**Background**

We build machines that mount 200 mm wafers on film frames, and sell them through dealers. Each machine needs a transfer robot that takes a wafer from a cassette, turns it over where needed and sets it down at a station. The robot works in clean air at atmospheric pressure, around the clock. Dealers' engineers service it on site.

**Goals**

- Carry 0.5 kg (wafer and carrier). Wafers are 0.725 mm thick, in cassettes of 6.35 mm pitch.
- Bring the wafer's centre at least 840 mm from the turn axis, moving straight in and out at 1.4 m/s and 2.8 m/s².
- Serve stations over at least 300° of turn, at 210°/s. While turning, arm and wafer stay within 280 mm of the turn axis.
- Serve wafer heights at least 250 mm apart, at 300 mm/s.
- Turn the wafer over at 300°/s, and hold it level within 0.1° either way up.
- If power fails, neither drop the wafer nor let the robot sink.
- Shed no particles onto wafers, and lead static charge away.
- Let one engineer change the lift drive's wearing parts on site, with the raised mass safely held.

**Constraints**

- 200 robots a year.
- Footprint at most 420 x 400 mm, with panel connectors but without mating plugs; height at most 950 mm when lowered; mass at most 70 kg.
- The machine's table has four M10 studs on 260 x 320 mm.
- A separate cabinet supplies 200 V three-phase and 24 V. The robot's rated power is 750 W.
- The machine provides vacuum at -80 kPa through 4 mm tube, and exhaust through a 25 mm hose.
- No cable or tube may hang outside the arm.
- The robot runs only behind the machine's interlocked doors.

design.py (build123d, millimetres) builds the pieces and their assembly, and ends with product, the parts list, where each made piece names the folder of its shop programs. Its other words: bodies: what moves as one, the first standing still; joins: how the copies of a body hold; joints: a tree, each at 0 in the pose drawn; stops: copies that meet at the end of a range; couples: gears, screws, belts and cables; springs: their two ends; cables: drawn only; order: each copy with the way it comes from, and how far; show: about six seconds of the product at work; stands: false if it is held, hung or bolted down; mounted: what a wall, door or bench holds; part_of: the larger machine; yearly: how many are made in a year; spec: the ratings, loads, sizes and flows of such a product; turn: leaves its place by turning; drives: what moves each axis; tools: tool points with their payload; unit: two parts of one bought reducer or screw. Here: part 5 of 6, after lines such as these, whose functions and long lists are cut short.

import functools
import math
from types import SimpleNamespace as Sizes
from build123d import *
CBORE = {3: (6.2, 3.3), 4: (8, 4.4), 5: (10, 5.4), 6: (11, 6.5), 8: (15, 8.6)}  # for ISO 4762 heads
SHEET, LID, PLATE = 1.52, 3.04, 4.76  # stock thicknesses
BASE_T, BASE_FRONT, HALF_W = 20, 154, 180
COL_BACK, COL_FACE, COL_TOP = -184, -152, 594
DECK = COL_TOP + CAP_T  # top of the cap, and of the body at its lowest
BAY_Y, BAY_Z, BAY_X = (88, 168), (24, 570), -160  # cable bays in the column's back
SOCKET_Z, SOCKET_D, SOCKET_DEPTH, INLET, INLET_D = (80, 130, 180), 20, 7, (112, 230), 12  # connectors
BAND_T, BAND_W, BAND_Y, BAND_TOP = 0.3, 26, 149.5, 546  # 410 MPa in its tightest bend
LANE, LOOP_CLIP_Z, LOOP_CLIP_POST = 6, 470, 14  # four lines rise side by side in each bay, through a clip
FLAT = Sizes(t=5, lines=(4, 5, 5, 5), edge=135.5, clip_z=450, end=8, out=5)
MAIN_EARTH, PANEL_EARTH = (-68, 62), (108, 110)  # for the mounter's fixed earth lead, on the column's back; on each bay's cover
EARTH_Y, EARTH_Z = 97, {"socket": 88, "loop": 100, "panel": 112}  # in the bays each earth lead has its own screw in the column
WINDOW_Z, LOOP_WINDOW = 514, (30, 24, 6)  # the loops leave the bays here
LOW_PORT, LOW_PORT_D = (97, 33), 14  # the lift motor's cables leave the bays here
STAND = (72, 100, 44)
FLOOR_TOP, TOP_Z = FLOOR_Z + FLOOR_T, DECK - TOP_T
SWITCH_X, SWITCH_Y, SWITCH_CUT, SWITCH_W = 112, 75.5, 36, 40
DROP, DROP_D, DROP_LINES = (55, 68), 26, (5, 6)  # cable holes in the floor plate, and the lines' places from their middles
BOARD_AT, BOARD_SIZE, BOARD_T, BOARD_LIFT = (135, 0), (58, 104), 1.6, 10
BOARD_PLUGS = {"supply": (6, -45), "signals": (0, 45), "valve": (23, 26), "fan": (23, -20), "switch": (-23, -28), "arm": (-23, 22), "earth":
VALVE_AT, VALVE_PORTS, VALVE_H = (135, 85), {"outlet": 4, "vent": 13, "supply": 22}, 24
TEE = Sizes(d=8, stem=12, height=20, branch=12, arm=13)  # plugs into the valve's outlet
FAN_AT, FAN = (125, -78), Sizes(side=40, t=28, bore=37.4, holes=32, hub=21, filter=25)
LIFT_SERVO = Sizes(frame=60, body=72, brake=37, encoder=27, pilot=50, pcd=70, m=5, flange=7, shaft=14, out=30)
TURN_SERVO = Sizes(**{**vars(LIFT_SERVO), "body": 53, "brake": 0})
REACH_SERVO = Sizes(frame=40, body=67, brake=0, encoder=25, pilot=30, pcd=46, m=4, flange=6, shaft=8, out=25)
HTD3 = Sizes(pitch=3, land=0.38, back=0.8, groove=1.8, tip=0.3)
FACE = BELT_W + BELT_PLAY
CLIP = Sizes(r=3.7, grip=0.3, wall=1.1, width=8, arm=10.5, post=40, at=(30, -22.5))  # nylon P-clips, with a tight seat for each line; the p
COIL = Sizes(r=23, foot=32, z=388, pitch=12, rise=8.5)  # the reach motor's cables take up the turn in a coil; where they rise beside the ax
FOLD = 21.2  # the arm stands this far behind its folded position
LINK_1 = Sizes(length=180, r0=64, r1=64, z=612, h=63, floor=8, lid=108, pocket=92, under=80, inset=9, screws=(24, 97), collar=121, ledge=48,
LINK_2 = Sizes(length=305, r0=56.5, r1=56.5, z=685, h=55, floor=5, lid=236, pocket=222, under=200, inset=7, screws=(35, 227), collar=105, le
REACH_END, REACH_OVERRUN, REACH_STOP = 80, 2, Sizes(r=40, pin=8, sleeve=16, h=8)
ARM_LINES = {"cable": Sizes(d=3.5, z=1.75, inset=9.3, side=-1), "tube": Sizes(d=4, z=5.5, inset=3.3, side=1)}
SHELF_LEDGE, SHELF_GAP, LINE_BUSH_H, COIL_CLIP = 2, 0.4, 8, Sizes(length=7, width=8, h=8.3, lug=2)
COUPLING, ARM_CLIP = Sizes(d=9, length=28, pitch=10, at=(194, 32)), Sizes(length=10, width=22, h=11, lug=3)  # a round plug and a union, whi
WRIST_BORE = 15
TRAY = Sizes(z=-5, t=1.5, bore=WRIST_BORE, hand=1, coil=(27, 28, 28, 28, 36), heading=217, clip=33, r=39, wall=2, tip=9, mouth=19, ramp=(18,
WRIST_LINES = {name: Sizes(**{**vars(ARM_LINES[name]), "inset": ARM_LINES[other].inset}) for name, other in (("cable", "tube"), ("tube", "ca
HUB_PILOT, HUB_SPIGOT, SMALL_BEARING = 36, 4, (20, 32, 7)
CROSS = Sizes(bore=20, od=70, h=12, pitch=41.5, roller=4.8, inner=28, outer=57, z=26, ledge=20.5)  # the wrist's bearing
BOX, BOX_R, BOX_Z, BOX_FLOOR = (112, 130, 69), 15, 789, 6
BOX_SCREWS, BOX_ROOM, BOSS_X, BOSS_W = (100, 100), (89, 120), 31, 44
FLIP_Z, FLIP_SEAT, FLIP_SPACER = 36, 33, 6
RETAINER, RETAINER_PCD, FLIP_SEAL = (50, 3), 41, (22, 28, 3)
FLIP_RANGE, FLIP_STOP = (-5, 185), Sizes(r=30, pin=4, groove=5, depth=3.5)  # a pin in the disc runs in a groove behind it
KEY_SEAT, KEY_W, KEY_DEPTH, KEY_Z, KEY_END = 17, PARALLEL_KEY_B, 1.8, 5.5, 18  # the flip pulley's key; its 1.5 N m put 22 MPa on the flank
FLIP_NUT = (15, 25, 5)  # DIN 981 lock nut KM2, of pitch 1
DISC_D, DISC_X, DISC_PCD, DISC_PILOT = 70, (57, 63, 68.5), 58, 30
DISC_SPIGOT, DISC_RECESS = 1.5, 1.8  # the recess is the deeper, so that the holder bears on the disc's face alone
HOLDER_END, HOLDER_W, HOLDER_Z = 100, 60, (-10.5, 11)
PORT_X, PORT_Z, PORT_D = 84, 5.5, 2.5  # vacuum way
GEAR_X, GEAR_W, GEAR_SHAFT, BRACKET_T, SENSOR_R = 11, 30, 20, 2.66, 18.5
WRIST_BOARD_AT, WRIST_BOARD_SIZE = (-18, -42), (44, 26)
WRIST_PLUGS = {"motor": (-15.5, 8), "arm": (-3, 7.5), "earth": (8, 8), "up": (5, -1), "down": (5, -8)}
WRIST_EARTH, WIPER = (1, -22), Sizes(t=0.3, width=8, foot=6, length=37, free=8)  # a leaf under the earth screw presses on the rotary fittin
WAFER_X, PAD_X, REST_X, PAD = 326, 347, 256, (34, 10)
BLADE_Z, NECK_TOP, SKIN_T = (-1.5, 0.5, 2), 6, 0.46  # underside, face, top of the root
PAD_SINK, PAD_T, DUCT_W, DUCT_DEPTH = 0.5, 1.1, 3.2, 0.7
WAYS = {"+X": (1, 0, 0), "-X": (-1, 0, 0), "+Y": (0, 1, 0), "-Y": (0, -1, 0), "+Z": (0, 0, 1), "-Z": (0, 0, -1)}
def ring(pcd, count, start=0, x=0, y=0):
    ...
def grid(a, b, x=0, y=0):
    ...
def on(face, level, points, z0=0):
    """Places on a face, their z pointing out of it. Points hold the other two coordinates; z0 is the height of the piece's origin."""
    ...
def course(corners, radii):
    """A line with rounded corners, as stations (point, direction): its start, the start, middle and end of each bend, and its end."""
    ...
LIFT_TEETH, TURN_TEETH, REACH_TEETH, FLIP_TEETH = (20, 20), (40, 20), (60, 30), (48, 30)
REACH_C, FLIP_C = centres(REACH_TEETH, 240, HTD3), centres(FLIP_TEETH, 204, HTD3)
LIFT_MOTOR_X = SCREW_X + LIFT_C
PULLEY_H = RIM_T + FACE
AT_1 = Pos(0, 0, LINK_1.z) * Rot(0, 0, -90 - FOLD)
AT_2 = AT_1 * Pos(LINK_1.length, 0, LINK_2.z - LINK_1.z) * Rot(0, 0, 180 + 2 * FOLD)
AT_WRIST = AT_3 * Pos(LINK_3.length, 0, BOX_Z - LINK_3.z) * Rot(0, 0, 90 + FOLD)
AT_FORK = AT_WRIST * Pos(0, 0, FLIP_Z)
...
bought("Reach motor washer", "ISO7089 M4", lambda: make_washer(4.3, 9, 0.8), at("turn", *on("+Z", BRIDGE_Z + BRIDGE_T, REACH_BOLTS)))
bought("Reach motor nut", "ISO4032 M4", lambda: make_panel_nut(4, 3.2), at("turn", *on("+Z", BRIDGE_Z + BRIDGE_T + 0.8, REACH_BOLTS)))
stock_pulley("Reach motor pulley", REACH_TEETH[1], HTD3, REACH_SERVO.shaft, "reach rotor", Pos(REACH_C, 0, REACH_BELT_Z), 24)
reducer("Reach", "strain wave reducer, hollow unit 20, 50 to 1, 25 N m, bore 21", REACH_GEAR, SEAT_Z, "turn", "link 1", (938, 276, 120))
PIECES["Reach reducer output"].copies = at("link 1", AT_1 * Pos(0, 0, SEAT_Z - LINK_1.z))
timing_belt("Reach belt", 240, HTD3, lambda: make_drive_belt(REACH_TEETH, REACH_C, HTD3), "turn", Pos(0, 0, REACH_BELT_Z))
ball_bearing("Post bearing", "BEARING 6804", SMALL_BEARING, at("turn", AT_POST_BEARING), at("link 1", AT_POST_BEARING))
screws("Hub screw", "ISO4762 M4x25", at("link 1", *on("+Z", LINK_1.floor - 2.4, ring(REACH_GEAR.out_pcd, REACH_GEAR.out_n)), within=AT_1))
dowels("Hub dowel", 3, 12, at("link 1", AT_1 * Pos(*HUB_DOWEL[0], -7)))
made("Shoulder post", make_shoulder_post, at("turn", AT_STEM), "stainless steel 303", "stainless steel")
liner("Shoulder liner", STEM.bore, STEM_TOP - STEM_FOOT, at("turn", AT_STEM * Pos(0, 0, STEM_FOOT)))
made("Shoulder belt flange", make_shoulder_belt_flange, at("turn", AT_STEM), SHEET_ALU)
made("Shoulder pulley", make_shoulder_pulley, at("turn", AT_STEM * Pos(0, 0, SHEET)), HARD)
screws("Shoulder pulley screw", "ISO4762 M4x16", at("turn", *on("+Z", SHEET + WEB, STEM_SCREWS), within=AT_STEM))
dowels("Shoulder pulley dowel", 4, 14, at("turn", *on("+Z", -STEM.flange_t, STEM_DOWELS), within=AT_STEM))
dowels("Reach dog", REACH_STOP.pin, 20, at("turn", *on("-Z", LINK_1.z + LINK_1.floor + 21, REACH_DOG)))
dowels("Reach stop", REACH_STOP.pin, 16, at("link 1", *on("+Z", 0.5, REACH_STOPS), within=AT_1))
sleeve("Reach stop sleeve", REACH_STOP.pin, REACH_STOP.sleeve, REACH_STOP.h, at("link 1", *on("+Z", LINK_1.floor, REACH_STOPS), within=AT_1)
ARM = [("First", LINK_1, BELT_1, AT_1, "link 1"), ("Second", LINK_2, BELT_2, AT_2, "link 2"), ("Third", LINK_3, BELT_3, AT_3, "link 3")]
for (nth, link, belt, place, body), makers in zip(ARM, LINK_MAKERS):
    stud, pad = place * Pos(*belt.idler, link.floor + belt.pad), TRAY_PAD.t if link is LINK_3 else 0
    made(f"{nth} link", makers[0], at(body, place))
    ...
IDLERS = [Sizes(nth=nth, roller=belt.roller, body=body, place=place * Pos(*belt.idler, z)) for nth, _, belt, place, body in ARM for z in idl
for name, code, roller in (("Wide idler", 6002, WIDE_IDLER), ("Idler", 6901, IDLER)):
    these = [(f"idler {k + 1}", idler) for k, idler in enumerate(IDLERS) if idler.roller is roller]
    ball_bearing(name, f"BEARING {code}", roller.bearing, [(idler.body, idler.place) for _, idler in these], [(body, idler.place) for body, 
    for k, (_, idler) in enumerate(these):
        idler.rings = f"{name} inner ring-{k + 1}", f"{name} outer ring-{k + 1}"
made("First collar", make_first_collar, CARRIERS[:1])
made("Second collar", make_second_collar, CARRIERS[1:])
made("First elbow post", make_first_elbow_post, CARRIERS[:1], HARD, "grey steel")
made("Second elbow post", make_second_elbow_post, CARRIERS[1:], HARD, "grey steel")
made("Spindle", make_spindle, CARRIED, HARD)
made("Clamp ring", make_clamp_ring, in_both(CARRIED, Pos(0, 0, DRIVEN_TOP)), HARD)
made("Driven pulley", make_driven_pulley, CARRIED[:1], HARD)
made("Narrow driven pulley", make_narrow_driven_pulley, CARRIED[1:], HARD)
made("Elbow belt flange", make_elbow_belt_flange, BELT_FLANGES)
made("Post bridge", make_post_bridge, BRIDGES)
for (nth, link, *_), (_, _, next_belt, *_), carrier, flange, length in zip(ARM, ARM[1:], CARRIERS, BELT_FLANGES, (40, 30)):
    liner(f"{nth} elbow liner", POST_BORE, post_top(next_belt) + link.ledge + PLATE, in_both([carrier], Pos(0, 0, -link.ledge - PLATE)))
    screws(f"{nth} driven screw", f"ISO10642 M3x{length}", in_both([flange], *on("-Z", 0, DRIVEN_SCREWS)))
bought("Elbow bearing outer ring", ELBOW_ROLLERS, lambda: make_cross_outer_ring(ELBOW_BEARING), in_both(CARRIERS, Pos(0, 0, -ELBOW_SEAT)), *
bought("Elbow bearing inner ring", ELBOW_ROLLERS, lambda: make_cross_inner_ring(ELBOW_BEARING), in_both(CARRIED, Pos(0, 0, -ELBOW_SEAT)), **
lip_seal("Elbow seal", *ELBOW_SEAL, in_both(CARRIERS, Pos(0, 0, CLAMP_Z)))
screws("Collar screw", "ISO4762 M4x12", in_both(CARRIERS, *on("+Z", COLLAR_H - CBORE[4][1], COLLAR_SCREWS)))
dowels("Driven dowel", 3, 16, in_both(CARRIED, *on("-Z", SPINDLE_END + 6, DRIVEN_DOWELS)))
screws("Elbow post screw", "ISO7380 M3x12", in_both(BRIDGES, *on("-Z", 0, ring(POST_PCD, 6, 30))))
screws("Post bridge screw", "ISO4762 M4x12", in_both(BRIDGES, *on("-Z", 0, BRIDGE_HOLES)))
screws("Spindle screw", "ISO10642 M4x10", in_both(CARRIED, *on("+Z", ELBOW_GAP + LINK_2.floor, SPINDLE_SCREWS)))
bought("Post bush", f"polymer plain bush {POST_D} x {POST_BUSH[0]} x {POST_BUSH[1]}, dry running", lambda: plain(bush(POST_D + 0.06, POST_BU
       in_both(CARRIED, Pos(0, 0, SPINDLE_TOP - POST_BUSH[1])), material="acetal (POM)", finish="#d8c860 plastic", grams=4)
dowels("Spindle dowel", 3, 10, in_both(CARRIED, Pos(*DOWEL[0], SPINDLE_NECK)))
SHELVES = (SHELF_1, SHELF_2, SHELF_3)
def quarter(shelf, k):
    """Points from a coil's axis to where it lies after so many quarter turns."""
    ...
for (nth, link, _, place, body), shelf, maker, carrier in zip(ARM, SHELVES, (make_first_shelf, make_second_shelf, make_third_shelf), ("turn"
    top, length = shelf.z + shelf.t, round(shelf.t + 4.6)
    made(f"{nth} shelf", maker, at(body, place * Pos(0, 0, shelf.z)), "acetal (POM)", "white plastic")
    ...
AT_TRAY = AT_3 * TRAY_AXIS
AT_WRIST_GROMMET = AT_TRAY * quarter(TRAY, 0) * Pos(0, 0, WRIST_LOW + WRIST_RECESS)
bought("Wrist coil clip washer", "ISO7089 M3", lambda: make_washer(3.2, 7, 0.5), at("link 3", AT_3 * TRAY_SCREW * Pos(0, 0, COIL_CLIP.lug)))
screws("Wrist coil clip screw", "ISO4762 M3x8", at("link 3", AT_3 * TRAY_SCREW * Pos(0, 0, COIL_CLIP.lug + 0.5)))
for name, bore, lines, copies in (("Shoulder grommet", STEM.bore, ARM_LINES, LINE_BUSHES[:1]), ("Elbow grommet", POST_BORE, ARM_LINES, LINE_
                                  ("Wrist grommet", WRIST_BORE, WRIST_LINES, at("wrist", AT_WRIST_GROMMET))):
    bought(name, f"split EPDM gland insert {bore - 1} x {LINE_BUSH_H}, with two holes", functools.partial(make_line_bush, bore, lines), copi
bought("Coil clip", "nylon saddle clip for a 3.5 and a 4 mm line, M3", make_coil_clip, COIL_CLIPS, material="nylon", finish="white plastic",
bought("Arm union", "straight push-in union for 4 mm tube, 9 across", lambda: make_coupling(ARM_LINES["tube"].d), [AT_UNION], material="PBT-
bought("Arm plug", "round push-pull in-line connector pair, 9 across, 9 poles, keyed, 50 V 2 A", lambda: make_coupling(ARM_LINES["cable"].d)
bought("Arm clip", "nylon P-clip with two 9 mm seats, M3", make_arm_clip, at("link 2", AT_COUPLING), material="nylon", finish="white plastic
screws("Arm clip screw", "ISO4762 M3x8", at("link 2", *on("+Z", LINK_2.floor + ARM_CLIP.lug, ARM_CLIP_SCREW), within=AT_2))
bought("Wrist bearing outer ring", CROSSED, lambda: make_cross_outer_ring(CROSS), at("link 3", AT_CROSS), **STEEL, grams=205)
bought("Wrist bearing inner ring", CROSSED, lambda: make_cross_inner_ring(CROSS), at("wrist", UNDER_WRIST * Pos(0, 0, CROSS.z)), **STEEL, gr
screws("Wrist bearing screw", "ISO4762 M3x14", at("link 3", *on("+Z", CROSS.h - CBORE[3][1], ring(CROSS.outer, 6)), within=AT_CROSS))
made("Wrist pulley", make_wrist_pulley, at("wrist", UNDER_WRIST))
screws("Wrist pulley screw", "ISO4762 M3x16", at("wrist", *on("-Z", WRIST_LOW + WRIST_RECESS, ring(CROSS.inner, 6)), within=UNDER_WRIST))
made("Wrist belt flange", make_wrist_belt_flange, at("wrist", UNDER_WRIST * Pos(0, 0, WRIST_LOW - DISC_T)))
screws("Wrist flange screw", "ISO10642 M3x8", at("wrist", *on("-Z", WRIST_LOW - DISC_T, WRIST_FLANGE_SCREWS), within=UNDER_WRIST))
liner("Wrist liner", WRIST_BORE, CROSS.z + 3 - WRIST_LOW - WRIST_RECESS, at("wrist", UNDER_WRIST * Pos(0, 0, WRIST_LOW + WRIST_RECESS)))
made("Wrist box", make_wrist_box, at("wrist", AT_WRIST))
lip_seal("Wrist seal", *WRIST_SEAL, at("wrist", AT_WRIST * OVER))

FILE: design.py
made("Wrist lid", make_wrist_lid, at("wrist", AT_WRIST * Pos(0, 0, BOX[2])))
made("Motor bracket", make_motor_bracket, at("wrist", AT_WRIST), SHEET_ALU)
made("Sensor bracket", make_sensor_bracket, at("wrist", AT_WRIST), SHEET_ALU)
made("Earth wiper", make_earth_wiper, at("wrist", AT_WRIST), "phosphor bronze", "bronze", flexible=True)
made("Wrist board", make_wrist_board, at("wrist", AT_WRIST * Pos(*WRIST_BOARD_AT, BOX_FLOOR + 6)), "FR4", "green plastic")
screws("Wrist box screw", "ISO10642 M3x12", at("wrist", *on("+Z", BOX_FLOOR, ring(CROSS.inner, 6)), within=AT_WRIST))
screws("Wrist lid screw", "ISO10642 M3x8", at("wrist", *on("+Z", BOX[2] + LID, grid(*BOX_SCREWS)), within=AT_WRIST))
bought("Motor bracket washer", "ISO7089 M3", lambda: make_washer(3.2, 7, 0.5), at("wrist", *on("+Z", BOX_FLOOR + BRACKET_T, BRACKET_FEET), within=AT_WRIST))
screws("Motor bracket screw", "ISO4762 M3x8", at("wrist", *on("+Z", BOX_FLOOR + BRACKET_T + 0.5, BRACKET_FEET), within=AT_WRIST))
screws("Sensor bracket screw", "ISO4762 M3x8", at("wrist", *on("+Z", BOX_FLOOR + BRACKET_T, SENSOR_FEET), within=AT_WRIST))
standoffs("Wrist standoff", 6, at("wrist", *on("+Z", BOX_FLOOR, WRIST_BOARD_POSTS), within=AT_WRIST))
WRIST_BOARD_TOP = BOX_FLOOR + 6 + BOARD_T
screws("Wrist board screw", "ISO4762 M3x5", at("wrist", *on("+Z", WRIST_BOARD_TOP, WRIST_BOARD_POSTS), within=AT_WRIST))
# Gearhead and belt have no backlash, so the motor's holding current keeps the fork level within 0.05 degrees, 0.12 between the tip pads.
# The steps are counted from the switching edge of one sensor, which repeats to 0.03 degrees, and the count is checked at the other's edge on every flip.
FLIP_MOTOR, AT_FLIP_MOTOR = "NEMA 11 stepper motor 0.06 N m, 0.67 A, with backlash-free strain wave gearhead, size 8, 30 to 1, 0.9 N m", AT_FLIP * Pos(FLIP_C, 0, GEAR_X)
FLIP_BELT_X = FLIP_PULLEY_X - FACE / 2
bought("Flip motor", FLIP_MOTOR, make_flip_motor, at("wrist", AT_FLIP_MOTOR), material="steel", finish="dark grey paint", grams=190, threads=threads(on("+Z", 0, ring(26, 4, 45)), 2.5, 5))
bought("Flip motor shaft", FLIP_MOTOR, make_flip_motor_shaft, at("flip rotor", AT_FLIP_MOTOR), material="steel", finish="bright steel", grams=10)
screws("Flip motor screw", "ISO7380 M2.5x6", at("wrist", *on("+X", GEAR_X + BRACKET_T, GEAR_HOLES), within=AT_WRIST))
stock_pulley("Flip motor pulley", FLIP_TEETH[1], HTD3, 6, "flip rotor", AT_FLIP * Pos(FLIP_C, 0, FLIP_BELT_X), 20, hub=False)
timing_belt("Flip belt", 204, HTD3, lambda: make_drive_belt(FLIP_TEETH, FLIP_C, HTD3), "wrist", AT_FLIP * Pos(0, 0, FLIP_BELT_X))
SENSOR_X = FLIP_PULLEY_X - PULLEY_H - 1  # 0.4 from the target pin, set by the nuts
bought("Flip sensor", "inductive proximity sensor M4x0.5, 24 V, 0.8 mm", make_proximity_sensor, at("wrist", *on("+X", SENSOR_X, SENSOR_HOLES), within=AT_WRIST),
       material="stainless steel 303", finish="stainless steel", grams=3, threads=threads(axial(0), 4, 18, 0.5, True))
bought("Sensor nut", "ISO4035 M4x0.5", lambda: make_panel_nut(4, 2), at("wrist", *on("-X", GEAR_X, SENSOR_HOLES), *on("+X", GEAR_X + BRACKET_T, SENSOR_HOLES), within=AT_WRIST), finish="stainless steel")
FLIP_INNER_RINGS, FLIP_OUTER_RINGS = ([AT_FLIP * Pos(0, 0, FLIP_SEAT + x) for x in (0, SMALL_BEARING[2] + spacer)] for spacer in (FLIP_SPACER - FLIP_DRAW, FLIP_SPACER))
AT_FLIP_SPACER = AT_FLIP * Pos(0, 0, FLIP_SEAT + SMALL_BEARING[2])
ball_bearing("Flip bearing", "BEARING 6804", SMALL_BEARING, at("fork", *FLIP_INNER_RINGS), at("wrist", *FLIP_OUTER_RINGS))
made("Flip inner spacer", make_flip_inner_spacer, at("fork", AT_FLIP_SPACER), "stainless steel 303", "stainless steel")
made("Flip outer spacer", make_flip_outer_spacer, at("wrist", AT_FLIP_SPACER), "stainless steel 303", "stainless steel")
made("Flip retainer", make_flip_retainer, at("wrist", AT_FLIP * Pos(0, 0, RETAINER_X)))
lip_seal("Flip seal", *FLIP_SEAL, at("wrist", AT_FLIP * Pos(0, 0, RETAINER_X)))
screws("Retainer screw", "ISO10642 M3x8", at("wrist", *on("+Z", BOX_FRONT, ring(RETAINER_PCD, 4, 45)), within=AT_FLIP))
made("Flip shaft", make_flip_shaft, at("fork", AT_FLIP), HARD)
AT_FLIP_PULLEY = AT_FLIP * Pos(0, 0, FLIP_PULLEY_X) * Rot(180, 0, 0)
made("Flip pulley", make_flip_pulley, at("fork", AT_FLIP_PULLEY))
bought("Key", "parallel key DIN6885 A 3 x 3 x 10, steel C45", make_parallel_key_key, at("fork", AT_FLIP_PULLEY * Location(key_floor(KEY_Z))), material="steel C45", finish="bright steel", grams=0.66)
bought("Flip lock nut", "slotted bearing lock nut KM2, M15x1", lambda: make_lock_nut(FLIP_NUT), at("fork", AT_FLIP_PULLEY * Pos(0, 0, PULLEY_H)), **BLACK, grams=10, threads=threads(axial(FLIP_NUT[2]), FLIP_NUT[0], FLIP_NUT[2], 1))
dowels("Flip stop pin", FLIP_STOP.pin, 8, at("fork", *on("+Z", BOX_FRONT - FLIP_STOP.depth + 1, FLIP_PIN), within=AT_FLIP))
dowels("Target pin", 3, 8, at("fork", AT_FLIP_PULLEY * Pos(-SENSOR_R, 0, PULLEY_H - 7.4)))
bought("Rotary fitting", "rotary push-in fitting M5 with gasket, for 4 mm tube", make_rotary_fitting, at("fork", *on("-Z", FLIP_END, [(0, 0)]), within=AT_FLIP), **BRASS, grams=8, threads=threads(axial(0), 5, 4, male=True))

# Fork
CARBIDE, PAD_RUBBER = ("silicon carbide ceramic", "#3a3a3e plastic"), ("rubber FKM", "#d0d0cc plastic")
made("Fork holder", make_fork_holder, at("fork", AT_FORK))
made("Fork clamp", make_fork_clamp, at("fork", AT_FORK * Pos(0, 0, HOLDER_Z[0])))
made("Fork blade", make_fork_blade, at("fork", AT_FORK), *CARBIDE)
made("Fork skin", make_fork_skin, at("fork", AT_FORK * Pos(0, 0, BLADE_Z[0] - SKIN_T)), *CARBIDE)
made("Fork pad", make_fork_pad, at("fork", *on("+Z", BLADE_Z[1] - PAD_SINK, PADS), Pos(REST_X, 0, BLADE_Z[1] - PAD_SINK) * Rot(0, 0, 90), within=AT_FORK), *PAD_RUBBER)
screws("Holder screw", "ISO4762 M3x10", at("fork", *on("+X", DISC_X[2], DISC_HOLES), within=AT_FORK))
screws("Clamp screw", "ISO4762 M3x14", at("fork", *on("-Z", HOLDER_Z[0] + CBORE[3][1], CLAMP_SCREWS), within=AT_FORK))
dowels("Fork dowel", 4, 8, at("fork", *on("+Z", BLADE_Z[0] - 0.2, FORK_DOWELS), within=AT_FORK))
bought("Flange seal", "ORING 18x1.5", lambda: make_o_ring(18, 1.5), at("fork", AT_FLIP * Pos(0, 0, DISC_X[1] + (DISC_SPIGOT + SEAL_ROOM[1]) / 2)))
bought("Port seal", "ORING 4.5x1.5", lambda: make_o_ring(4.5, 1.5), at("fork", AT_FORK * Pos(PORT_X, 0, BLADE_Z[2] + PORT_ROOM[1] / 2)))

def placed(name):
    shape = PIECES[name].maker()
    return [place * shape for _, place in PIECES[name].copies]


# ---- Order of assembly ----
def names(*pieces):
    """Copies by name; a piece's name stands for all its copies."""
    return [n for p in pieces for n in ([f"{p}-{k + 1}" for k in range(len(PIECES[p].copies))] if p in PIECES else [p])]


def some(piece, *numbers):
    return [f"{piece}-{k}" for k in numbers]


def put(way, travel, *pieces):
    return [{"put": names(*pieces), "from": list(WAYS.get(way, way)), "travel": travel}]


def each(way, travel, *pieces):
    return [step for name in names(*pieces) for step in put(way, travel, name)]


def fit(*pieces, travel=None, back=False):
    """Screws, nuts, washers and pins go in along their own axes."""
    steps = {}
    for name in names(*pieces):
        piece, number = name.rsplit("-", 1)
        way = Plane(PIECES[piece].copies[int(number) - 1][1]).z_dir * (-1 if back else 1)
        size = PIECES[piece].entry.get("bought", "").rpartition("x")[2]
        steps.setdefault((piece, tuple(round(v, 4) for v in way), travel or (int(size) + 10 if size.isdigit() else 15)), []).append(name)
    return [step for (_, way, far), copies in steps.items() for step in put(way, far, *copies)]


def aside(group, steps, way, travel):
    return [{"group": group, "steps": steps}, *put(way, travel, f"@{group}")]


def first(*pieces):
    return [{"put": names(*pieces)}]


def wound(*pieces):
    return [{"put": [name], "in_place": "wound"} for name in names(*pieces)]


def motor(name):
    return [p for p in PIECES if p in (f"{name} motor {part}" for part in ("stator", "rotor", "encoder", "brake"))]


def gearbox(name):
    return [f"{name} reducer {part}" for part in ("housing", "output", "input")]


def rings(name, k):
    return f"{name} inner ring-{k}", f"{name} outer ring-{k}"


def share(k, *pieces):
    """The copies that belong to the first or the second elbow."""
    return [name for piece in pieces for half in [len(PIECES[piece].copies) // 2] for name in names(piece)[(k - 1) * half:k * half]]


def tensioned(k):
    """The idler goes in beside the slack belt, and is turned into it. Then the shelf goes over it, the lines are coiled and clipped, and the link is shut."""
    nth = ARM[k - 1][0]
    bearings = [step for idler in IDLERS if idler.nth == nth for step in put("+Z", 35, *idler.rings)]
    return (aside(f"tensioner {k}", first(f"{nth} eccentric") + bearings, "+Z", 70) + fit(f"{nth} eccentric screw")
            + fit(names("Shoulder grommet", "Elbow grommet")[k - 1], f"{nth} shelf standoff", f"{nth} shelf", f"Coil clip-{k}", travel=60) + fit(f"{nth} shelf screw", f"{nth} coil clip screw")
            + put("+Z", 10, f"{nth} top lid") + fit(f"{nth} top lid screw"))


def elbow_built(k, pulley):
    """A link with its elbow's bearing and driven pulley."""
    nth = ARM[k - 1][0]
    return (first(f"{nth} link") + put("+Z", 30, *rings("Elbow bearing", k)) + put("+Z", 20, f"{nth} collar") + fit(*share(k, "Collar screw", "Elbow seal"))
            + aside(f"spindle {k}", first(f"Spindle-{k}") + put("+Z", 25, f"Post bush-{k}") + fit(*share(k, "Spindle dowel", "Driven dowel")), "+Z", 40)
            + each("-Z", 60, f"Clamp ring-{k}", pulley, f"Elbow belt flange-{k}") + fit(f"{nth} driven screw"))


def elbow_belted(k):
    """The endless belt goes round the driven pulley while post, bridge and lid are still off."""
    nth = ARM[k - 1][0]
    return (wound(f"{nth} belt") + aside(f"post {k}", first(f"{nth} elbow post") + put("+Z", 110, f"{nth} elbow liner"), "+Z", 70) + put("-Z", 20, f"Post bridge-{k}")
            + fit(*share(k, "Post bridge screw", "Elbow post screw")))


def shut_below(nth):
    return put("-Z", 10, f"{nth} bottom lid") + fit(f"{nth} bottom lid screw")


SHOULDER_BUILT = (aside("hub", first("Shoulder hub") + put("+Z", 15, *rings("Post bearing", 1)) + fit("Hub dowel"), "-Z", 15) + put("-Z", 20, "Shoulder seal") + fit("Reach stop", "Reach stop sleeve", travel=65)
                  + aside("shoulder post", first("Shoulder post") + put("+Z", 145, "Shoulder liner") + fit("Shoulder pulley dowel") + each("+Z", 20, "Shoulder belt flange", "Shoulder pulley")
                          + fit("Shoulder pulley screw", "Reach dog"), "+Z", 175))

# Screws and lock nuts get medium thread locker. Links 1 and 3 get their lines on the bench, the cable's round plug first and the bare tube after it.
# In link 3 the grommet is pushed up into the wrist pulley with the lines in it. They are coiled and clipped on the bottom lid, and go up through the link as the lid goes on.
# Link 2 goes over the ends that stand out of link 1, and these are coiled and clipped from above. Link 3's ends go down the second post, and are plugged in from below before that lid goes on.
ORDER = (
    first("Base plate") + put("+Z", 30, "Column") + fit("Column bolt") + put("+Z", 80, "Base rib") + fit("Rib bolt", "Rib screw", "Rail pin")
    + put("+X", 30, "Rail") + fit("Rail screw") + put("+Z", 560, *some("Rail block", 1, 3)) + put("+Z", 430, *some("Rail block", 2, 4)) + fit(*some("Lift buffer", 1, 2))
    + aside("screw", first("Ball screw", "Ball nut") + put("+Z", 400, "Nut bracket") + fit("Ball nut screw", *some("Lift buffer", 3, 4)) + put("-Z", 60, "Fixed support", "Fixed support bearings") + put("-Z", 25, "Screw pulley")
            + fit("Screw pulley set screw") + put("+Z", 30, "Floating support", "Floating support bearing"), "+X", 60) + fit("Support screw")
    + aside("carriage", first("Carriage plate") + fit("Block pin"), "+X", 30) + fit("Block screw", "Nut bracket screw")
    # The lift's belt goes on in the open, with the motor's stand pushed up to it and not yet screwed down
    + aside("lift motor", first(*motor("Lift")) + put("-Z", 35, "Lift motor pulley") + fit("Lift motor pulley set screw") + put("-Z", 50, "Motor stand-1") + fit("Lift motor screw"), "+Z", 80)
    + wound("Lift belt") + fit("Lift stand washer", "Lift stand screw")
    + aside("front cover", first("Lower front cover") + aside("cover strap", first("Cover strap") + fit("Strap nut", travel=10), "-X", 10) + put("+Z", 20, "Upper front cover")
            + fit("Strap screw") + fit("Front cover nut", travel=10), "+Z", 590) + fit("Front cover screw") + put("+Z", 200, "Base cover") + fit("Base cover screw")
    + aside("cheeks", first("Bottom plate") + put("+Z", 10, "Lower cheek") + fit("Bottom plate screw"), "+Z", 510) + fit("Cheek dowel", "Cheek screw", "Shroud standoff")
    + [s for k in (1, 2) for s in aside(f"side cover {k}", first(f"Side cover-{k}") + fit(*some("Side cover nut", *range(3 * k - 2, 3 * k + 1)), travel=10), "+Z", 520)] + fit("Side cover screw")
    + each("+Z", 30, "Front gusset", "Rear gusset") + fit("Gusset bolt", "Gusset screw") + put("+Z", 240, "Lower shroud") + fit("Lower shroud screw") + put("+Z", 30, "Column cap") + fit("Cap screw")
    + aside("floor", first("Floor plate") + put("+Z", 50, *gearbox("Turn")) + fit("Turn reducer screw") + put("-Z", 20, "Turn pulley") + fit("Turn pulley screw")
            + aside("turn motor", first(*motor("Turn")) + put("+Z", 35, "Turn motor pulley") + fit("Turn motor pulley set screw") + put("+Z", 50, "Motor stand-2") + fit("Turn motor screw"), "-Z", 50)
            + wound("Turn belt") + fit("Turn stand washer", "Turn stand screw") + fit("Turn stop", "Turn stop sleeve", travel=25) + put("+Z", 25, "Floor grommet")
            + aside("cage", first("Turn plate") + put("+Z", 20, "Cage wall") + fit("Wall dowel", "Wall foot screw", "Turn dog"), "+Z", 30) + fit("Turn plate screw")
            + put("+Z", 100, "Cable liner") + fit("Liner screw", "Clip standoff") + put("+Z", 10, "Cable clip") + fit("Clip screw")
            + aside("bridge", first("Reach bridge") + fit("Post clamp dowel") + put("-Z", 15, "Post clamp") + fit("Post clamp screw")
                    + put("-Z", 40, *motor("Reach")) + fit("Reach motor screw", "Reach motor washer", "Reach motor nut") + put("+Z", 30, "Reach motor pulley")
                    + fit("Reach motor pulley set screw"), "+Z", 140) + fit("Bridge dowel", "Reach bridge screw") + wound("Reach belt")
            + aside("reach gear", first("Reach housing") + put("+Z", 50, *gearbox("Reach")) + fit("Reach reducer screw") + put("-Z", 20, "Reach pulley") + fit("Reach pulley screw"), "+Z", 40) + fit("Wall top screw")
            + put("+Z", 20, "Band anchor") + fit("Anchor screw", "Board standoff") + put("+Z", 20, "Body board") + fit("Board screw") + put("+Z", 20, "Vacuum valve")
            + fit("Valve screw", "Vacuum tee", "Vent filter", "Fan filter", "Fan", "Fan screw", *some("Earth terminal", 1, 2), *some("Earth screw", 1, 2))
            + aside("front cheek", first("Upper cheek-1") + put("-Y", 10, "Handle pocket-1") + fit(*some("Handle screw", 1, 2)), "+Z", 20)
            + aside("rear cheek", first("Upper cheek-2") + put("+Y", 10, "Handle pocket-2") + fit(*some("Handle screw", 3, 4)), "+Z", 20) + fit("Upper cheek screw") + put("+Z", 20, "Stay rod") + fit("Rod foot screw"), "+Z", 430) + fit("Floor screw")
    + put("+X", 15, "Band spacer") + put("-Y", 40, "Cable band-1") + put("+Y", 40, "Cable band-2") + fit("Band screw", "Band end screw", "Loop clip spacer")
    + put("-Y", 60, *some("Flat clip", 1, 3)) + put("+Y", 60, *some("Flat clip", 2, 4)) + fit("Column clip screw", "Anchor clip screw")
    + fit("Port grommet", "Window grommet", travel=30, back=True) + fit("Loop clip standoff", "Loop clip", "Bay clip screw", *some("Earth terminal", 3, 4, 5, 6), *some("Earth screw", 3, 4, 5, 6), travel=30)
    + put("-Y", 20, "Cover frame-1") + put("+Y", 20, "Cover frame-2") + fit("Frame screw") + put("-Y", 70, "Front cable cover") + put("+Y", 70, "Rear cable cover") + fit("Cable cover screw")
    + aside("power panel", first("Bay cover-1") + fit("Power socket", "Signal socket-1", "Brake release button", *some("Socket nut", 1, 2, 3), "Inlet nut-1", "Panel earth screw-1", "Earth terminal-7", "Panel earth nut-1", travel=25), "-X", 30)
    + aside("signal panel", first("Bay cover-2") + fit(*some("Signal socket", 2, 3, 4), "Vacuum inlet", *some("Socket nut", 4, 5, 6), "Inlet nut-2", "Panel earth screw-2", "Earth terminal-8", "Panel earth nut-2", travel=25), "-X", 30)
    + fit("Bay cover screw", "Exhaust spigot", "Exhaust screw", "Main earth terminal", "Main earth screw")
    + put("+Z", 80, "Top plate") + fit("Top plate screw", "Rod top screw") + put("+Z", 20, "Shoulder flange") + fit("Flange screw")
    + put("+Z", 45, "Pressure switch", "Switch adapter") + put("+Z", 10, "Switch window") + put("+Z", 20, "Switch blank")
    + aside("link 1", elbow_built(1, "Driven pulley") + SHOULDER_BUILT + elbow_belted(1) + shut_below("First"), "+Z", 120) + fit("Hub screw", "Post clamp bolt") + tensioned(1)
    + aside("link 2", elbow_built(2, "Narrow driven pulley") + elbow_belted(2)
            + aside("coupling", first("Arm clip") + fit("Arm union", "Arm plug", travel=25), "+Z", 60) + fit("Arm clip screw"), "+Z", 50) + fit(*share(1, "Spindle screw")) + tensioned(2)
    + aside("link 3", first("Third link") + put("+Z", 20, *rings("Wrist bearing", 1)) + fit("Wrist bearing screw") + put("-Z", 35, "Wrist pulley") + fit("Wrist pulley screw") + put("+Z", 30, "Wrist liner")
            + wound("Third belt") + put("-Z", 15, "Wrist belt flange") + fit("Wrist flange screw") + put("-Z", 25, "Wrist grommet")
            + aside("tray", first("Third bottom lid") + fit("Coil clip-4", "Wrist coil clip washer", "Wrist coil clip screw"), "-Z", 20) + fit("Third bottom lid screw"), "+Z", 35)
    + fit(*share(2, "Spindle screw")) + tensioned(3) + shut_below("Second")
    + aside("box", first("Wrist box") + fit("Wrist seal"), "+Z", 10) + fit("Wrist box screw")
    + put("+X", 30, *rings("Flip bearing", 1)) + each("+X", 25, "Flip outer spacer", "Flip inner spacer") + put("+X", 20, *rings("Flip bearing", 2)) + put("+X", 10, "Flip retainer") + fit("Retainer screw", "Flip seal")
    # The flip belt is hung on the motor's pulley on the bench, and goes in with it. Shaft and pulley slide into its slack loop, and only then is the bracket drawn back and screwed down
    + aside("flip motor", first("Motor bracket") + put("-X", 25, "Flip motor", "Flip motor shaft") + fit("Flip motor screw") + put("+X", 20, "Flip motor pulley") + fit("Flip motor pulley set screw")
            + wound("Flip belt"), "+Z", 70)
    + aside("flip shaft", first("Flip shaft") + put(tuple(Plane(AT_FLIP_PULLEY).x_dir), 6, "Key") + fit("Flip stop pin"), "+X", 50)
    + aside("flip pulley", first("Flip pulley") + fit("Target pin"), "-X", 25) + put("-X", 10, "Flip lock nut") + fit("Rotary fitting", travel=8) + fit("Motor bracket washer", "Motor bracket screw")
    + put("-X", 12, "Earth wiper") + fit("Earth terminal-9", "Wrist earth screw")
    + aside("flip sensors", first("Sensor bracket") + fit("Flip sensor", back=True) + fit("Sensor nut", travel=22), "+Z", 70) + fit("Sensor bracket screw")
    + fit("Wrist standoff") + put("+Z", 65, "Wrist board") + fit("Wrist board screw") + put("+Z", 10, "Wrist lid") + fit("Wrist lid screw")
    + aside("holder", first("Fork holder") + put("-X", 6, "Flange seal") + fit("Fork dowel", back=True), "+X", 10) + fit("Holder screw") + put("-Z", 6, "Port seal")
    + aside("blade", first("Fork blade") + put("-Z", 5, "Fork skin") + put("+Z", 5, "Fork pad"), "-Z", 8) + put("-Z", 8, "Fork clamp") + fit("Clamp screw")
    + put("-Y", 170, "Front body shroud") + put("+Y", 170, "Rear body shroud") + fit(*some("Body shroud screw", 1, 2, 3, 4))
    + [{"put": [name], "path": [[-12, 0, 0], [0, 70 * s, 0]]} for s, name in zip(SIDES, some("Body shroud screw", 5, 6))]
    + put("-Z", 45, "Hold-down stud") + fit("Hold-down washer", "Hold-down nut", "Dome nut", travel=35)
)


# ---- Cables and tubes
def cable(d, finish, *legs):
    """Legs are (body, corner) or (body, corner, bend radius); bends are three diameters unless given."""
    stations = course([leg[1] for leg in legs], [leg[2] if len(leg) > 2 else 3 * d + 0.2 for leg in legs[1:-1]])
    bodies = [legs[0][0], *(leg[0] for leg in legs[1:-1] for _ in range(3)), legs[-1][0]]
    through = []
    for k, (body, (point, way)) in enumerate(zip(bodies, stations)):
        if k % 3 != 2 and not (through and math.dist(through[-1][1], tuple(point)) < 0.5):
            through.append([body, [round(v, 2) for v in point], [round(v, 3) for v in way]])
    return {"d": d, "finish": finish, "through": through}


def legs(body, *corners, within=Location()):
    """Corners are (x, y, z) or (x, y, z, bend radius)."""
    return [(body, tuple((within * Pos(*p[:3])).position), *p[3:]) for p in corners]


SOCKET_BACK, BAY_FLOOR = PANEL + SOCKET_DEPTH, BAY_X - 3.2  # cables leave their sockets straight, and bend along the bay's floor
BAY_RUN = BAY_X - LOOP_CLIP_POST - CLIP.r
LOOP_TOP = (408, 421, 434, 453)  # in the body, each lane turns off above the one before


def socket(s, k, dy=0, dz=0, x=BAY_FLOOR):
    """Out of the back of a socket, counted from below."""
    return legs("frame", *((along, s * (BAND_Y + dy), SOCKET_Z[k] + dz) for along in (SOCKET_BACK, x)))


def lane(k):
    return BAND_Y + LANE * (k - 1.5)


def loop(s, k, z):
    """From height z up the bay, through its clip and window, along the flat cable and into the body. Lane 0 lies innermost, at the band's edge."""
    y, flat_y, top = s * lane(k), s * (FLAT.edge + sum(FLAT.lines[:k]) + FLAT.lines[k] / 2), WINDOW_Z + 6
    return (legs("frame", (BAY_FLOOR, y, z), (BAY_FLOOR, y, LOOP_CLIP_Z - 75), (BAY_RUN, y, LOOP_CLIP_Z - 30), (BAY_RUN, y, top), (FLAT_X[0] + 2, y, top), (FLAT_X[0], flat_y, FLAT_PATH[0][1] + 5))
            + [(body, (x, flat_y, height), r) for body, (x, height), r in zip(("frame",) * 3 + ("lift",) * 2, FLAT_PATH[1:], FLAT_RADII)] + legs("lift", (FLAT_X[1], flat_y, LOOP_TOP[k])))


def drop(s, k, side, z):
    """On from a loop, through the cheek's window and down through the floor plate."""
    x, y = DROP[0] + side * DROP_LINES[0], s * (DROP[1] - DROP_LINES[1])
    return legs("lift", (x, y, LOOP_TOP[k]), (x, y, z))


def plug(place, servo, k, end):
    """A point before a servomotor's plug, and the plug's face."""
    x, y, z = servo_plugs(servo)[k]
    return [tuple((place * Pos(x, y, z + end * far)).position) for far in (30, 7)]


def board(name, height):
    x, y = BOARD_AT[0] + BOARD_PLUGS[name][0], BOARD_AT[1] + BOARD_PLUGS[name][1]
    return legs("lift", (x, y, height), (x, y, BOARD_TOP))


def port(name, height, stand=0):
    x, y, z = PORTS[name].position
    return legs("lift", (x, y, height), (x, y, z + stand))


def out_of_the_bay(s, x, dz):
    """Through the low port, and inward beside the lift motor."""
    y, z = s * LOW_PORT[0], LOW_PORT[1] + dz
    return legs("frame", (BAY_RUN, y, z), (x, y, z), (x, s * 58, z))


def to_lift_motor(s, k):
    x, z = LIFT_MOTOR_X, LOW_PORT[1] - 1.7
    return socket(s, 0, 0, -4) + legs("frame", (BAY_FLOOR, s * BAND_Y, z)) + out_of_the_bay(s, x, -1.7) + legs("frame", (x, s * 58, 68), (x, s * 35, 96), plug(AT_LIFT_MOTOR, LIFT_SERVO, k, 1)[1])


def to_lift_brake():
    x, z = LIFT_MOTOR_X - 14, BASE_T + STAND[2] + LIFT_SERVO.body + LIFT_SERVO.brake / 2
    return socket(-1, 1, -3, -4, -169) + legs("frame", (-169, 17 - BAND_Y, 126), (-172, -LOW_PORT[0], 126), (BAY_RUN, -LOW_PORT[0], 70)) + out_of_the_bay(-1, x, 2.7) + legs("frame", (x, -58, z), (x, -LIFT_SERVO.frame / 2, z))


def frame_earth(s, name, y, x=BAY_X - 1.8):
    """Out of a terminal on a bay's floor."""
    return legs("frame", *((x, s * along, EARTH_Z[name]) for along in (EARTH_Y + 12, y)))


def to_panel_earth(s):
    (y, z), x = PANEL_EARTH, COL_BACK + 1.8
    return frame_earth(s, "panel", BAND_Y) + legs("frame", (x, s * BAND_Y, z), (x, s * (y + 12), z))


def to_turn_motor(s, k):
    before, end = plug(AT_TURN_MOTOR, TURN_SERVO, k, -1)
    return drop(s, 2, 1, before[2]) + legs("lift", before, end)


def to_reach_motor(s, k):
    """Up the turn axis, and round a coil to the clip: two turns for the power cable, and two and a half for the encoder's."""
    before, end = plug(AT_REACH_MOTOR, REACH_SERVO, k, -1)
    y, z, out = s * COIL.rise, CAGE_TOP + CLIP.post + CLIP.r, CLIP.at[1] - CLIP.arm - LANE * (s < 0)
    square = ring(2 * math.sqrt(2) * COIL.r, 4, 45 if s < 0 else 225)
    turns = [(-s * COIL.foot, y), (-s * COIL.foot, -s * COIL.r), *(square[n % 4] for n in range(1, 8 if s > 0 else 6)), (-COIL.r, out)]
    if s < 0:  # its last half turn lies outside the other cable
        turns[-2:] = [(-COIL.r - LANE, v) for _, v in turns[-2:]]
    coil = [(u, v, min(COIL.z + COIL.pitch * n / 4, z), COIL.r - 1 if n > 1 else 15.2) for n, (u, v) in enumerate(turns)]
    last = [(end[0], out, z), (*end[:2], z if s > 0 else before[2]), end]
    return drop(s, 1, -1, 255) + legs("lift", (0, y, 255)) + legs("turn", (0, y, COIL.z), *coil[:-1], (*turns[-1], z, COIL.r - 1), *last)


LINE_BEND = 3 * ARM_LINES["tube"].d + 0.2


def coiled(line, shelf):
    """Out of a bore and round a coil."""
    z, radii = shelf.z + shelf.t + line.z, shelf.coil
    corners = [(quarter(shelf, 0) * Pos(line.inset - shelf.bore / 2, 0, z), 3 * line.d + 0.2), (quarter(shelf, 0) * Pos(radii[0], 0, z), LINE_BEND)]
    corners += [(quarter(shelf, k) * Pos(a, shelf.hand * b, z), (min(a, b) if k else b - LINE_BEND) - 0.3) for k, (a, b) in enumerate(zip(radii, radii[1:]))]
    return [(*place.position, r) for place, r in corners]


def bend_at(shelf, along, height):
    """A bend on the straight that leaves a coil."""
    return (*(way_out(shelf, along) * Pos(0, 0, height)).position, LINE_BEND)


def service_loop(line, shelf):
    """Out of a post, round the coil and through its clip to the shelf's edge."""
    return [*coiled(line, shelf), bend_at(shelf, shelf.edge + line.z - 2, line.z)]


def wrist_loop(line):
    """Through the clip on link 3's bottom lid, down into the tray, inward round the coil and up through the wrist's grommet."""
    riser, spoke, *turns = coiled(line, TRAY)
    way_in = [bend_at(TRAY, along - TRAY.stagger * line.z, line.z + rise) for along, rise in ((TRAY.foot, TRAY_DEPTH), (TRAY.ramp[1], TRAY_DEPTH), (TRAY.ramp[0], 0))]
    return (legs("link 3", *way_in, *turns[::-1], within=AT_TRAY) + legs("wrist", spoke, riser, within=AT_TRAY)
            + legs("wrist", (line.inset - WRIST_BORE / 2, 0, LINE_BUSH_H + 2), within=AT_WRIST_GROMMET))


def arm_line(name, z):
    """From above the floor plate's rear hole, up the turn axis and through the three links, in two lengths that meet at the coupling."""
    line = ARM_LINES[name]
    s, half = line.side, COUPLING.length / 2
    x, y, low = DROP[0] - s * DROP_LINES[0], DROP[1] + DROP_LINES[1], 240 + 3 * s
    x2, y2, z2, under = COUPLING.at[0], COUPLING.at[1] + s * COUPLING.pitch / 2, LINK_2.floor + ARM_CLIP.h / 2, 10.8 - line.z
    coils = [legs(body, *service_loop(line, shelf), within=place) for (*_, place, body), shelf in zip(ARM, SHELVES)]
    feet = [coil[0][1][:2] for coil in coils]
    return (legs("lift", (x, y, z), (x, y, low), (*feet[0], low)) + coils[0] + legs("link 1", (102 + 2 * s, 1 + 2.5 * s, 5.6), within=AT_1) + legs("link 1", (*feet[1], LINK_1.z + 5.6))
            + coils[1] + legs("link 2", (152 + 2 * s, y2, z2), (x2 - half, y2, z2), within=AT_2),
            legs("link 2", (x2 + half, y2, z2), (x2 + half + 12, y2, z2), (258 + 6 * s, 0, under), within=AT_2) + legs("link 2", (*feet[2], LINK_2.z + under))
            + coils[2] + wrist_loop(WRIST_LINES[name]))


def in_wrist(*corners):
    return legs("wrist", *corners, within=AT_WRIST)


def wrist_board(name, height):
    x, y = WRIST_BOARD_AT[0] + WRIST_PLUGS[name][0], WRIST_BOARD_AT[1] + WRIST_PLUGS[name][1]
    return in_wrist((x, y, height), (x, y, WRIST_BOARD_TOP))


BLACK_LEAD, GREY_LEAD, EARTH_LEAD, TUBE = "black rubber", "grey plastic", "#7fa83a plastic", "#6fa8dc plastic"
SENSOR_BACK, SWITCH_BACK = SENSOR_X - 22, DECK - 25
TEE_AT = PORTS["outlet"].position + Vector(0, 0, TEE.branch)
VACUUM, ARM_CABLE = arm_line("tube", 395), arm_line("cable", 370)
# Supply, all from the controller's cabinet; the host's stop circuit cuts the amplifiers and the drive rail, and so sets the brake. Sockets are counted from below.
#   Servo rail, 200 V three-phase, with three cores and an earth of 0.34 mm2 to each motor; the breaker and the motors' thermal models are in the cabinet.
#     Front socket 1, 5 of 8 poles: lift 2.6 A (7.8 peak), and the frame's earth. Front socket 3, 8 poles: turn 1.5 A (4.5) and reach 1.1 A (3.3), by the front loop.
#     The reach amplifier is limited to 22 N m at the shoulder, which the first belt bears.
#   Front socket 2, 8 of 12 poles, carries 24 V alone, a pair each:
#     Control rail, 1 A: red cable, body board, fuse; valve (42 mA), fan (260 mA), pressure switch (40 mA) and both flip sensors (10 mA each, by the wrist board).
#     Drive rail, 1.5 A, cut by the stop: red cable, its own fuse, A4988, flip motor (0.67 A) by the arm's cable and the wrist board.
#     Brake rail, 0.3 A: the amplifier's brake output.
#     Release button: an input of the controller, which opens the brake only with the motor's windings shorted, so the body sinks at some 25 mm/s.
#   Encoder rail, 5 V 0.2 A each, six cores each: lift by rear socket 1; turn and reach by rear socket 3, 12 poles, and the rear loop.
#   Rear socket 2, 10 of 12 poles: the body board's J2. Step, direction and enable go to optocouplers, the first two as pairs; HELD, UP and DOWN go back.
#   Protective earth: the mounter's fixed 6 mm2 lead ends at the column's M6 screw, so no plug breaks it. Leads of 1.5 mm2, each on its own terminal and screw in the column,
#     go to front socket 1, to both panels and, by the front loop, to the floor plate. The metal is bare under every terminal.
#   The arm's cable has four cores for the motor, four for the sensors, and its screen's drain wire, with a pole each at both boards and in the arm's plug.
#   Static earth: pads, blade, holder, flip shaft, rotary fitting, wiper, the wrist box's screw, the wrist board's J5, drain wire, the body board's J5, floor plate.
# Vacuum: inlet, rear loop, valve. Its outlet feeds the fork and, by the tee, the pressure switch; switched on, it opens both to the vent filter.
# But for the earth leads and tubes, each line is a sheathed cable of two to ten cores
CABLES = [
    cable(5, BLACK_LEAD, *to_lift_motor(-1, 0)),
    cable(5, GREY_LEAD, *to_lift_motor(1, 1)),
    cable(3, BLACK_LEAD, *to_lift_brake()),
    cable(3, BLACK_LEAD, *socket(-1, 1, -6, 0, -169), *legs("frame", (-169, -INLET[0], SOCKET_Z[1] + 15), (-169, -INLET[0], INLET[1]), (PANEL + 7, -INLET[0], INLET[1]))),
    cable(4, "red plastic", *socket(-1, 1, -2, 4), *loop(-1, 0, 165), *board("supply", LOOP_TOP[0])),
    cable(5, GREY_LEAD, *socket(-1, 2, -3), *loop(-1, 1, 0)[1:], *to_reach_motor(-1, 0)),
    cable(5, GREY_LEAD, *socket(-1, 2, 3), *loop(-1, 2, 0)[1:], *to_turn_motor(-1, 0)),
    cable(5, EARTH_LEAD, *frame_earth(-1, "loop", lane(3), BAY_FLOOR), *loop(-1, 3, 0)[1:], *legs("lift", *((EARTH_STUD[0] + x, EARTH_STUD[1], z) for x, z in ((28, LOOP_TOP[3]), (28, FLOOR_TOP + 2.6), (12, FLOOR_TOP + 2.6))))),
    cable(3, EARTH_LEAD, *socket(-1, 0, -6, 1, -169), *frame_earth(-1, "socket", EARTH_Y + 24)[::-1]),
    *(cable(3, EARTH_LEAD, *to_panel_earth(s)) for s in SIDES),
    cable(4, TUBE, *legs("frame", *((PANEL + INLET_BEND, INLET[0], INLET[1] + z) for z in (5, 25))), *loop(1, 0, 320), *port("supply", LOOP_TOP[0])),
    cable(5, GREY_LEAD, *socket(1, 2, -3), *loop(1, 1, 0)[1:], *to_reach_motor(1, 1)),
    cable(5, GREY_LEAD, *socket(1, 2, 3), *loop(1, 2, 0)[1:], *to_turn_motor(1, 1)),
    cable(5, GREY_LEAD, *socket(1, 1, 3), *loop(1, 3, 160), *legs("lift", (125, BAND_Y - 20, LOOP_TOP[3])), *board("signals", LOOP_TOP[3])),
    cable(3, BLACK_LEAD, *board("valve", 385)[::-1], *legs("lift", (VALVE_AT[0] - 15, VALVE_AT[1], 385), (VALVE_AT[0] - 15, VALVE_AT[1], FLOOR_TOP + 38))),
    cable(3, BLACK_LEAD, *board("fan", 399)[::-1], *legs("lift", (FAN_AT[0] + 33, FAN_AT[1], 399), (*FAN_AT, 399), (*FAN_AT, FLOOR_TOP + FAN.filter + FAN.t))),
    cable(3, BLACK_LEAD, *board("switch", 470)[::-1], *legs("lift", (SWITCH_X, 10 - SWITCH_Y, 530), (SWITCH_X, 10 - SWITCH_Y, SWITCH_BACK))),
    cable(4, TUBE, *legs("lift", *((TEE_AT.X, TEE_AT.Y + y, z) for y, z in ((TEE.arm, TEE_AT.Z), (30, TEE_AT.Z), (30, 450))), (SWITCH_X + 20, -SWITCH_Y, 490), (SWITCH_X, -SWITCH_Y, 520), (SWITCH_X, -SWITCH_Y, SWITCH_BACK - 12))),
    cable(4, TUBE, *port("outlet", 395, TEE.height)[::-1], *VACUUM[0]),
    cable(4, TUBE, *VACUUM[1], *in_wrist((0, 3.5, 11), (-34, 0, 11), (-34, 0, FLIP_Z), (FLIP_END - 16, 0, FLIP_Z))),
    cable(ARM_LINES["cable"].d, GREY_LEAD, *board("arm", 370)[::-1], *ARM_CABLE[0]),
    cable(ARM_LINES["cable"].d, GREY_LEAD, *ARM_CABLE[1], *in_wrist((0, -3.5, 13), (-23, -12, 13), (-23, -12, 36)), *wrist_board("arm", 36)),
    cable(1.5, EARTH_LEAD, *board("earth", 362)[::-1], *legs("lift", *((DRAIN_STUD[0], DRAIN_STUD[1] + y, z) for y, z in ((20, 362), (20, FLOOR_TOP + 1.8), (12, FLOOR_TOP + 1.8))))),
    cable(3, BLACK_LEAD, *wrist_board("motor", FLIP_Z + 8)[::-1], *in_wrist((-36, 12, FLIP_Z + 8), (-36, FLIP_C - 17, FLIP_Z + 8))),
    cable(2, BLACK_LEAD, *in_wrist((SENSOR_BACK, -SENSOR_R, FLIP_Z), (-16, -SENSOR_R, FLIP_Z)), *wrist_board("up", FLIP_Z)),
    cable(2, BLACK_LEAD, *in_wrist((SENSOR_BACK, SENSOR_R, FLIP_Z), (-15, SENSOR_R, FLIP_Z), (-15, SENSOR_R, 52)), *wrist_board("down", 52)),
    cable(1.5, EARTH_LEAD, *wrist_board("earth", 26)[::-1], *in_wrist(*((WRIST_EARTH[0] - x, WRIST_EARTH[1], z) for x, z in ((18, 26), (18, BOX_FLOOR + WIPER.t + 1.8), (12, BOX_FLOOR + WIPER.t + 1.8))))),
]


def hinge(name, carrier, moves, place, limits=None):
    joint = {"name": name, "type": "hinge", "on": carrier, "moves": moves, "at": [round(v, 3) for v in place.position], "axis": [round(v, 6) for v in Plane(place).z_dir]}
    return {**joint, "range": limits} if limits else joint


def by_belt(follows, drive, wheel, driver, belt, **more):
    return {"follows": follows, "drive": drive, "between": [wheel, driver], "belt": belt, **more}


def point(within, *xyz):
    return [round(v, 2) for v in (within * Pos(*xyz)).position]


def orbit(belt):
    return -belt.teeth[0] / belt.teeth[1]


PRESSED_INTO = {"Rail pin": "Column", "Block pin": "Carriage plate", "Cheek dowel": "Carriage plate", "Turn stop": "Floor plate", "Turn stop sleeve": "Turn stop", "Turn dog": "Turn plate", "Vacuum tee": "Vacuum valve",
                "Vent filter": "Vacuum valve", "Bridge dowel": "Reach bridge", "Post clamp dowel": "Reach bridge", "Hub dowel": "Shoulder hub", "Shoulder pulley dowel": "Shoulder post",
                "Reach dog": "Shoulder pulley", "Reach stop": "First link", "Wrist liner": "Wrist pulley", "Flip stop pin": "Flip shaft", "Target pin": "Flip pulley", "Fork dowel": "Fork holder",
                "Shoulder seal": "Shoulder hub", "Wrist seal": "Wrist box", "Flip seal": "Flip retainer", "Shoulder grommet": "Shoulder liner", "Wrist grommet": "Wrist liner"}
WAFER_LOAD = [(*PADS[0], 1.93), (*PADS[1], 1.93), (REST_X, 0, 1.15)]  # the rated load at the wafer's centre, as the three pads share it
BODIES = {}
for piece, entry in PIECES.items():
    for number, (body, _) in enumerate(entry.copies):
        BODIES.setdefault(body, []).append(f"{piece}-{number + 1}")
REACH = [FOLD + s * (REACH_END + REACH_OVERRUN) for s in SIDES]  # from stop to stop; it works 600 mm to each side of the folded position
# The links and the descending body can trap a hand, so the robot runs only behind the mounter's interlocked doors.

if __name__ == "__main__":
    assembly = Compound(children=[
        *placed("Base plate"),  # Base plate
        *placed("Column"),  # Column
        *placed("Column cap"),  # Column cap
        *placed("Base rib"),  # Base rib
        *placed("Front gusset"),  # Front gusset
        *placed("Rear gusset"),  # Rear gusset
        *placed("Cover frame"),  # Cover frame
        *placed("Front cable cover"),  # Front cable cover
        *placed("Rear cable cover"),  # Rear cable cover
        *placed("Side cover"),  # Side cover
        *placed("Lower front cover"),  # Lower front cover
        *placed("Upper front cover"),  # Upper front cover
        *placed("Cover strap"),  # Cover strap
        *placed("Base cover"),  # Base cover
        *placed("Bay cover"),  # Bay cover
        *placed("Cable band"),  # Cable band
        *placed("Band spacer"),  # Band spacer
        *placed("Hold-down stud"),  # Hold-down stud
        *placed("Hold-down washer"),  # Hold-down washer
        *placed("Hold-down nut"),  # Hold-down nut
        *placed("Dome nut"),  # Dome nut
        *placed("Column bolt"),  # Column bolt
        *placed("Rib bolt"),  # Rib bolt
        *placed("Rib screw"),  # Rib screw
        *placed("Gusset bolt"),  # Gusset bolt
        *placed("Gusset screw"),  # Gusset screw
        *placed("Cap screw"),  # Cap screw
        *placed("Frame screw"),  # Frame screw
        *placed("Cable cover screw"),  # Cable cover screw
        *placed("Side cover screw"),  # Side cover screw
        *placed("Side cover nut"),  # Side cover nut
        *placed("Front cover nut"),  # Front cover nut
        *placed("Strap nut"),  # Strap nut
        *placed("Strap screw"),  # Strap screw
        *placed("Front cover screw"),  # Front cover screw
        *placed("Base cover screw"),  # Base cover screw
        *placed("Bay cover screw"),  # Bay cover screw
        *placed("Band screw"),  # Band screw
        *placed("Power socket"),  # Power socket
        *placed("Signal socket"),  # Signal socket
        *placed("Socket nut"),  # Socket nut
        *placed("Brake release button"),  # Brake release button
        *placed("Vacuum inlet"),  # Vacuum inlet
        *placed("Inlet nut"),  # Inlet nut
        *placed("Panel earth screw"),  # Panel earth screw
        *placed("Panel earth nut"),  # Panel earth nut
        *placed("Exhaust spigot"),  # Exhaust spigot
        *placed("Exhaust screw"),  # Exhaust screw
        *placed("Rail"),  # Rail
        *placed("Rail block"),  # Rail block
        *placed("Rail screw"),  # Rail screw
        *placed("Rail pin"),  # Rail pin
        *placed("Block pin"),  # Block pin
        *placed("Ball screw"),  # Ball screw
        *placed("Ball nut"),  # Ball nut
        *placed("Fixed support"),  # Fixed support
        *placed("Fixed support bearings"),  # Fixed support bearings
        *placed("Floating support"),  # Floating support
        *placed("Floating support bearing"),  # Floating support bearing
        *placed("Support screw"),  # Support screw
        *placed("Lift buffer"),  # Lift buffer
        *placed("Motor stand"),  # Motor stand
        *placed("Lift stand screw"),  # Lift stand screw
        *placed("Turn stand screw"),  # Turn stand screw
        *placed("Lift stand washer"),  # Lift stand washer
        *placed("Turn stand washer"),  # Turn stand washer
        *placed("Lift motor stator"),  # Lift motor stator
        *placed("Lift motor rotor"),  # Lift motor rotor
        *placed("Lift motor encoder"),  # Lift motor encoder
        *placed("Lift motor brake"),  # Lift motor brake
        *placed("Lift motor screw"),  # Lift motor screw
        *placed("Lift motor pulley"),  # Lift motor pulley
        *placed("Lift motor pulley set screw"),  # Lift motor pulley set screw
        *placed("Screw pulley"),  # Screw pulley
        *placed("Screw pulley set screw"),  # Screw pulley set screw
        *placed("Lift belt"),  # Lift belt
        *placed("Nut bracket"),  # Nut bracket
        *placed("Carriage plate"),  # Carriage plate
        *placed("Lower cheek"),  # Lower cheek
        *placed("Bottom plate"),  # Bottom plate
        *placed("Lower shroud"),  # Lower shroud
        *placed("Ball nut screw"),  # Ball nut screw
        *placed("Block screw"),  # Block screw
        *placed("Nut bracket screw"),  # Nut bracket screw
        *placed("Cheek screw"),  # Cheek screw
        *placed("Cheek dowel"),  # Cheek dowel
        *placed("Bottom plate screw"),  # Bottom plate screw
        *placed("Shroud standoff"),  # Shroud standoff
        *placed("Lower shroud screw"),  # Lower shroud screw
        *placed("Floor plate"),  # Floor plate
        *placed("Upper cheek"),  # Upper cheek
        *placed("Handle pocket"),  # Handle pocket
        *placed("Stay rod"),  # Stay rod
        *placed("Front body shroud"),  # Front body shroud
        *placed("Rear body shroud"),  # Rear body shroud
        *placed("Top plate"),  # Top plate
        *placed("Shoulder flange"),  # Shoulder flange
        *placed("Band anchor"),  # Band anchor
        *placed("Body board"),  # Body board
        *placed("Floor screw"),  # Floor screw
        *placed("Upper cheek screw"),  # Upper cheek screw
        *placed("Handle screw"),  # Handle screw
        *placed("Rod foot screw"),  # Rod foot screw
        *placed("Rod top screw"),  # Rod top screw
        *placed("Top plate screw"),  # Top plate screw
        *placed("Flange screw"),  # Flange screw
        *placed("Body shroud screw"),  # Body shroud screw
        *placed("Anchor screw"),  # Anchor screw
        *placed("Band end screw"),  # Band end screw
        *placed("Board standoff"),  # Board standoff
        *placed("Board screw"),  # Board screw
        *placed("Earth terminal"),  # Earth terminal
        *placed("Earth screw"),  # Earth screw
        *placed("Wrist earth screw"),  # Wrist earth screw
        *placed("Main earth terminal"),  # Main earth terminal
        *placed("Main earth screw"),  # Main earth screw
        *placed("Flat clip"),  # Flat clip
        *placed("Column clip screw"),  # Column clip screw
        *placed("Loop clip standoff"),  # Loop clip standoff
        *placed("Loop clip spacer"),  # Loop clip spacer
        *placed("Loop clip"),  # Loop clip
        *placed("Bay clip screw"),  # Bay clip screw
        *placed("Anchor clip screw"),  # Anchor clip screw
        *placed("Port grommet"),  # Port grommet
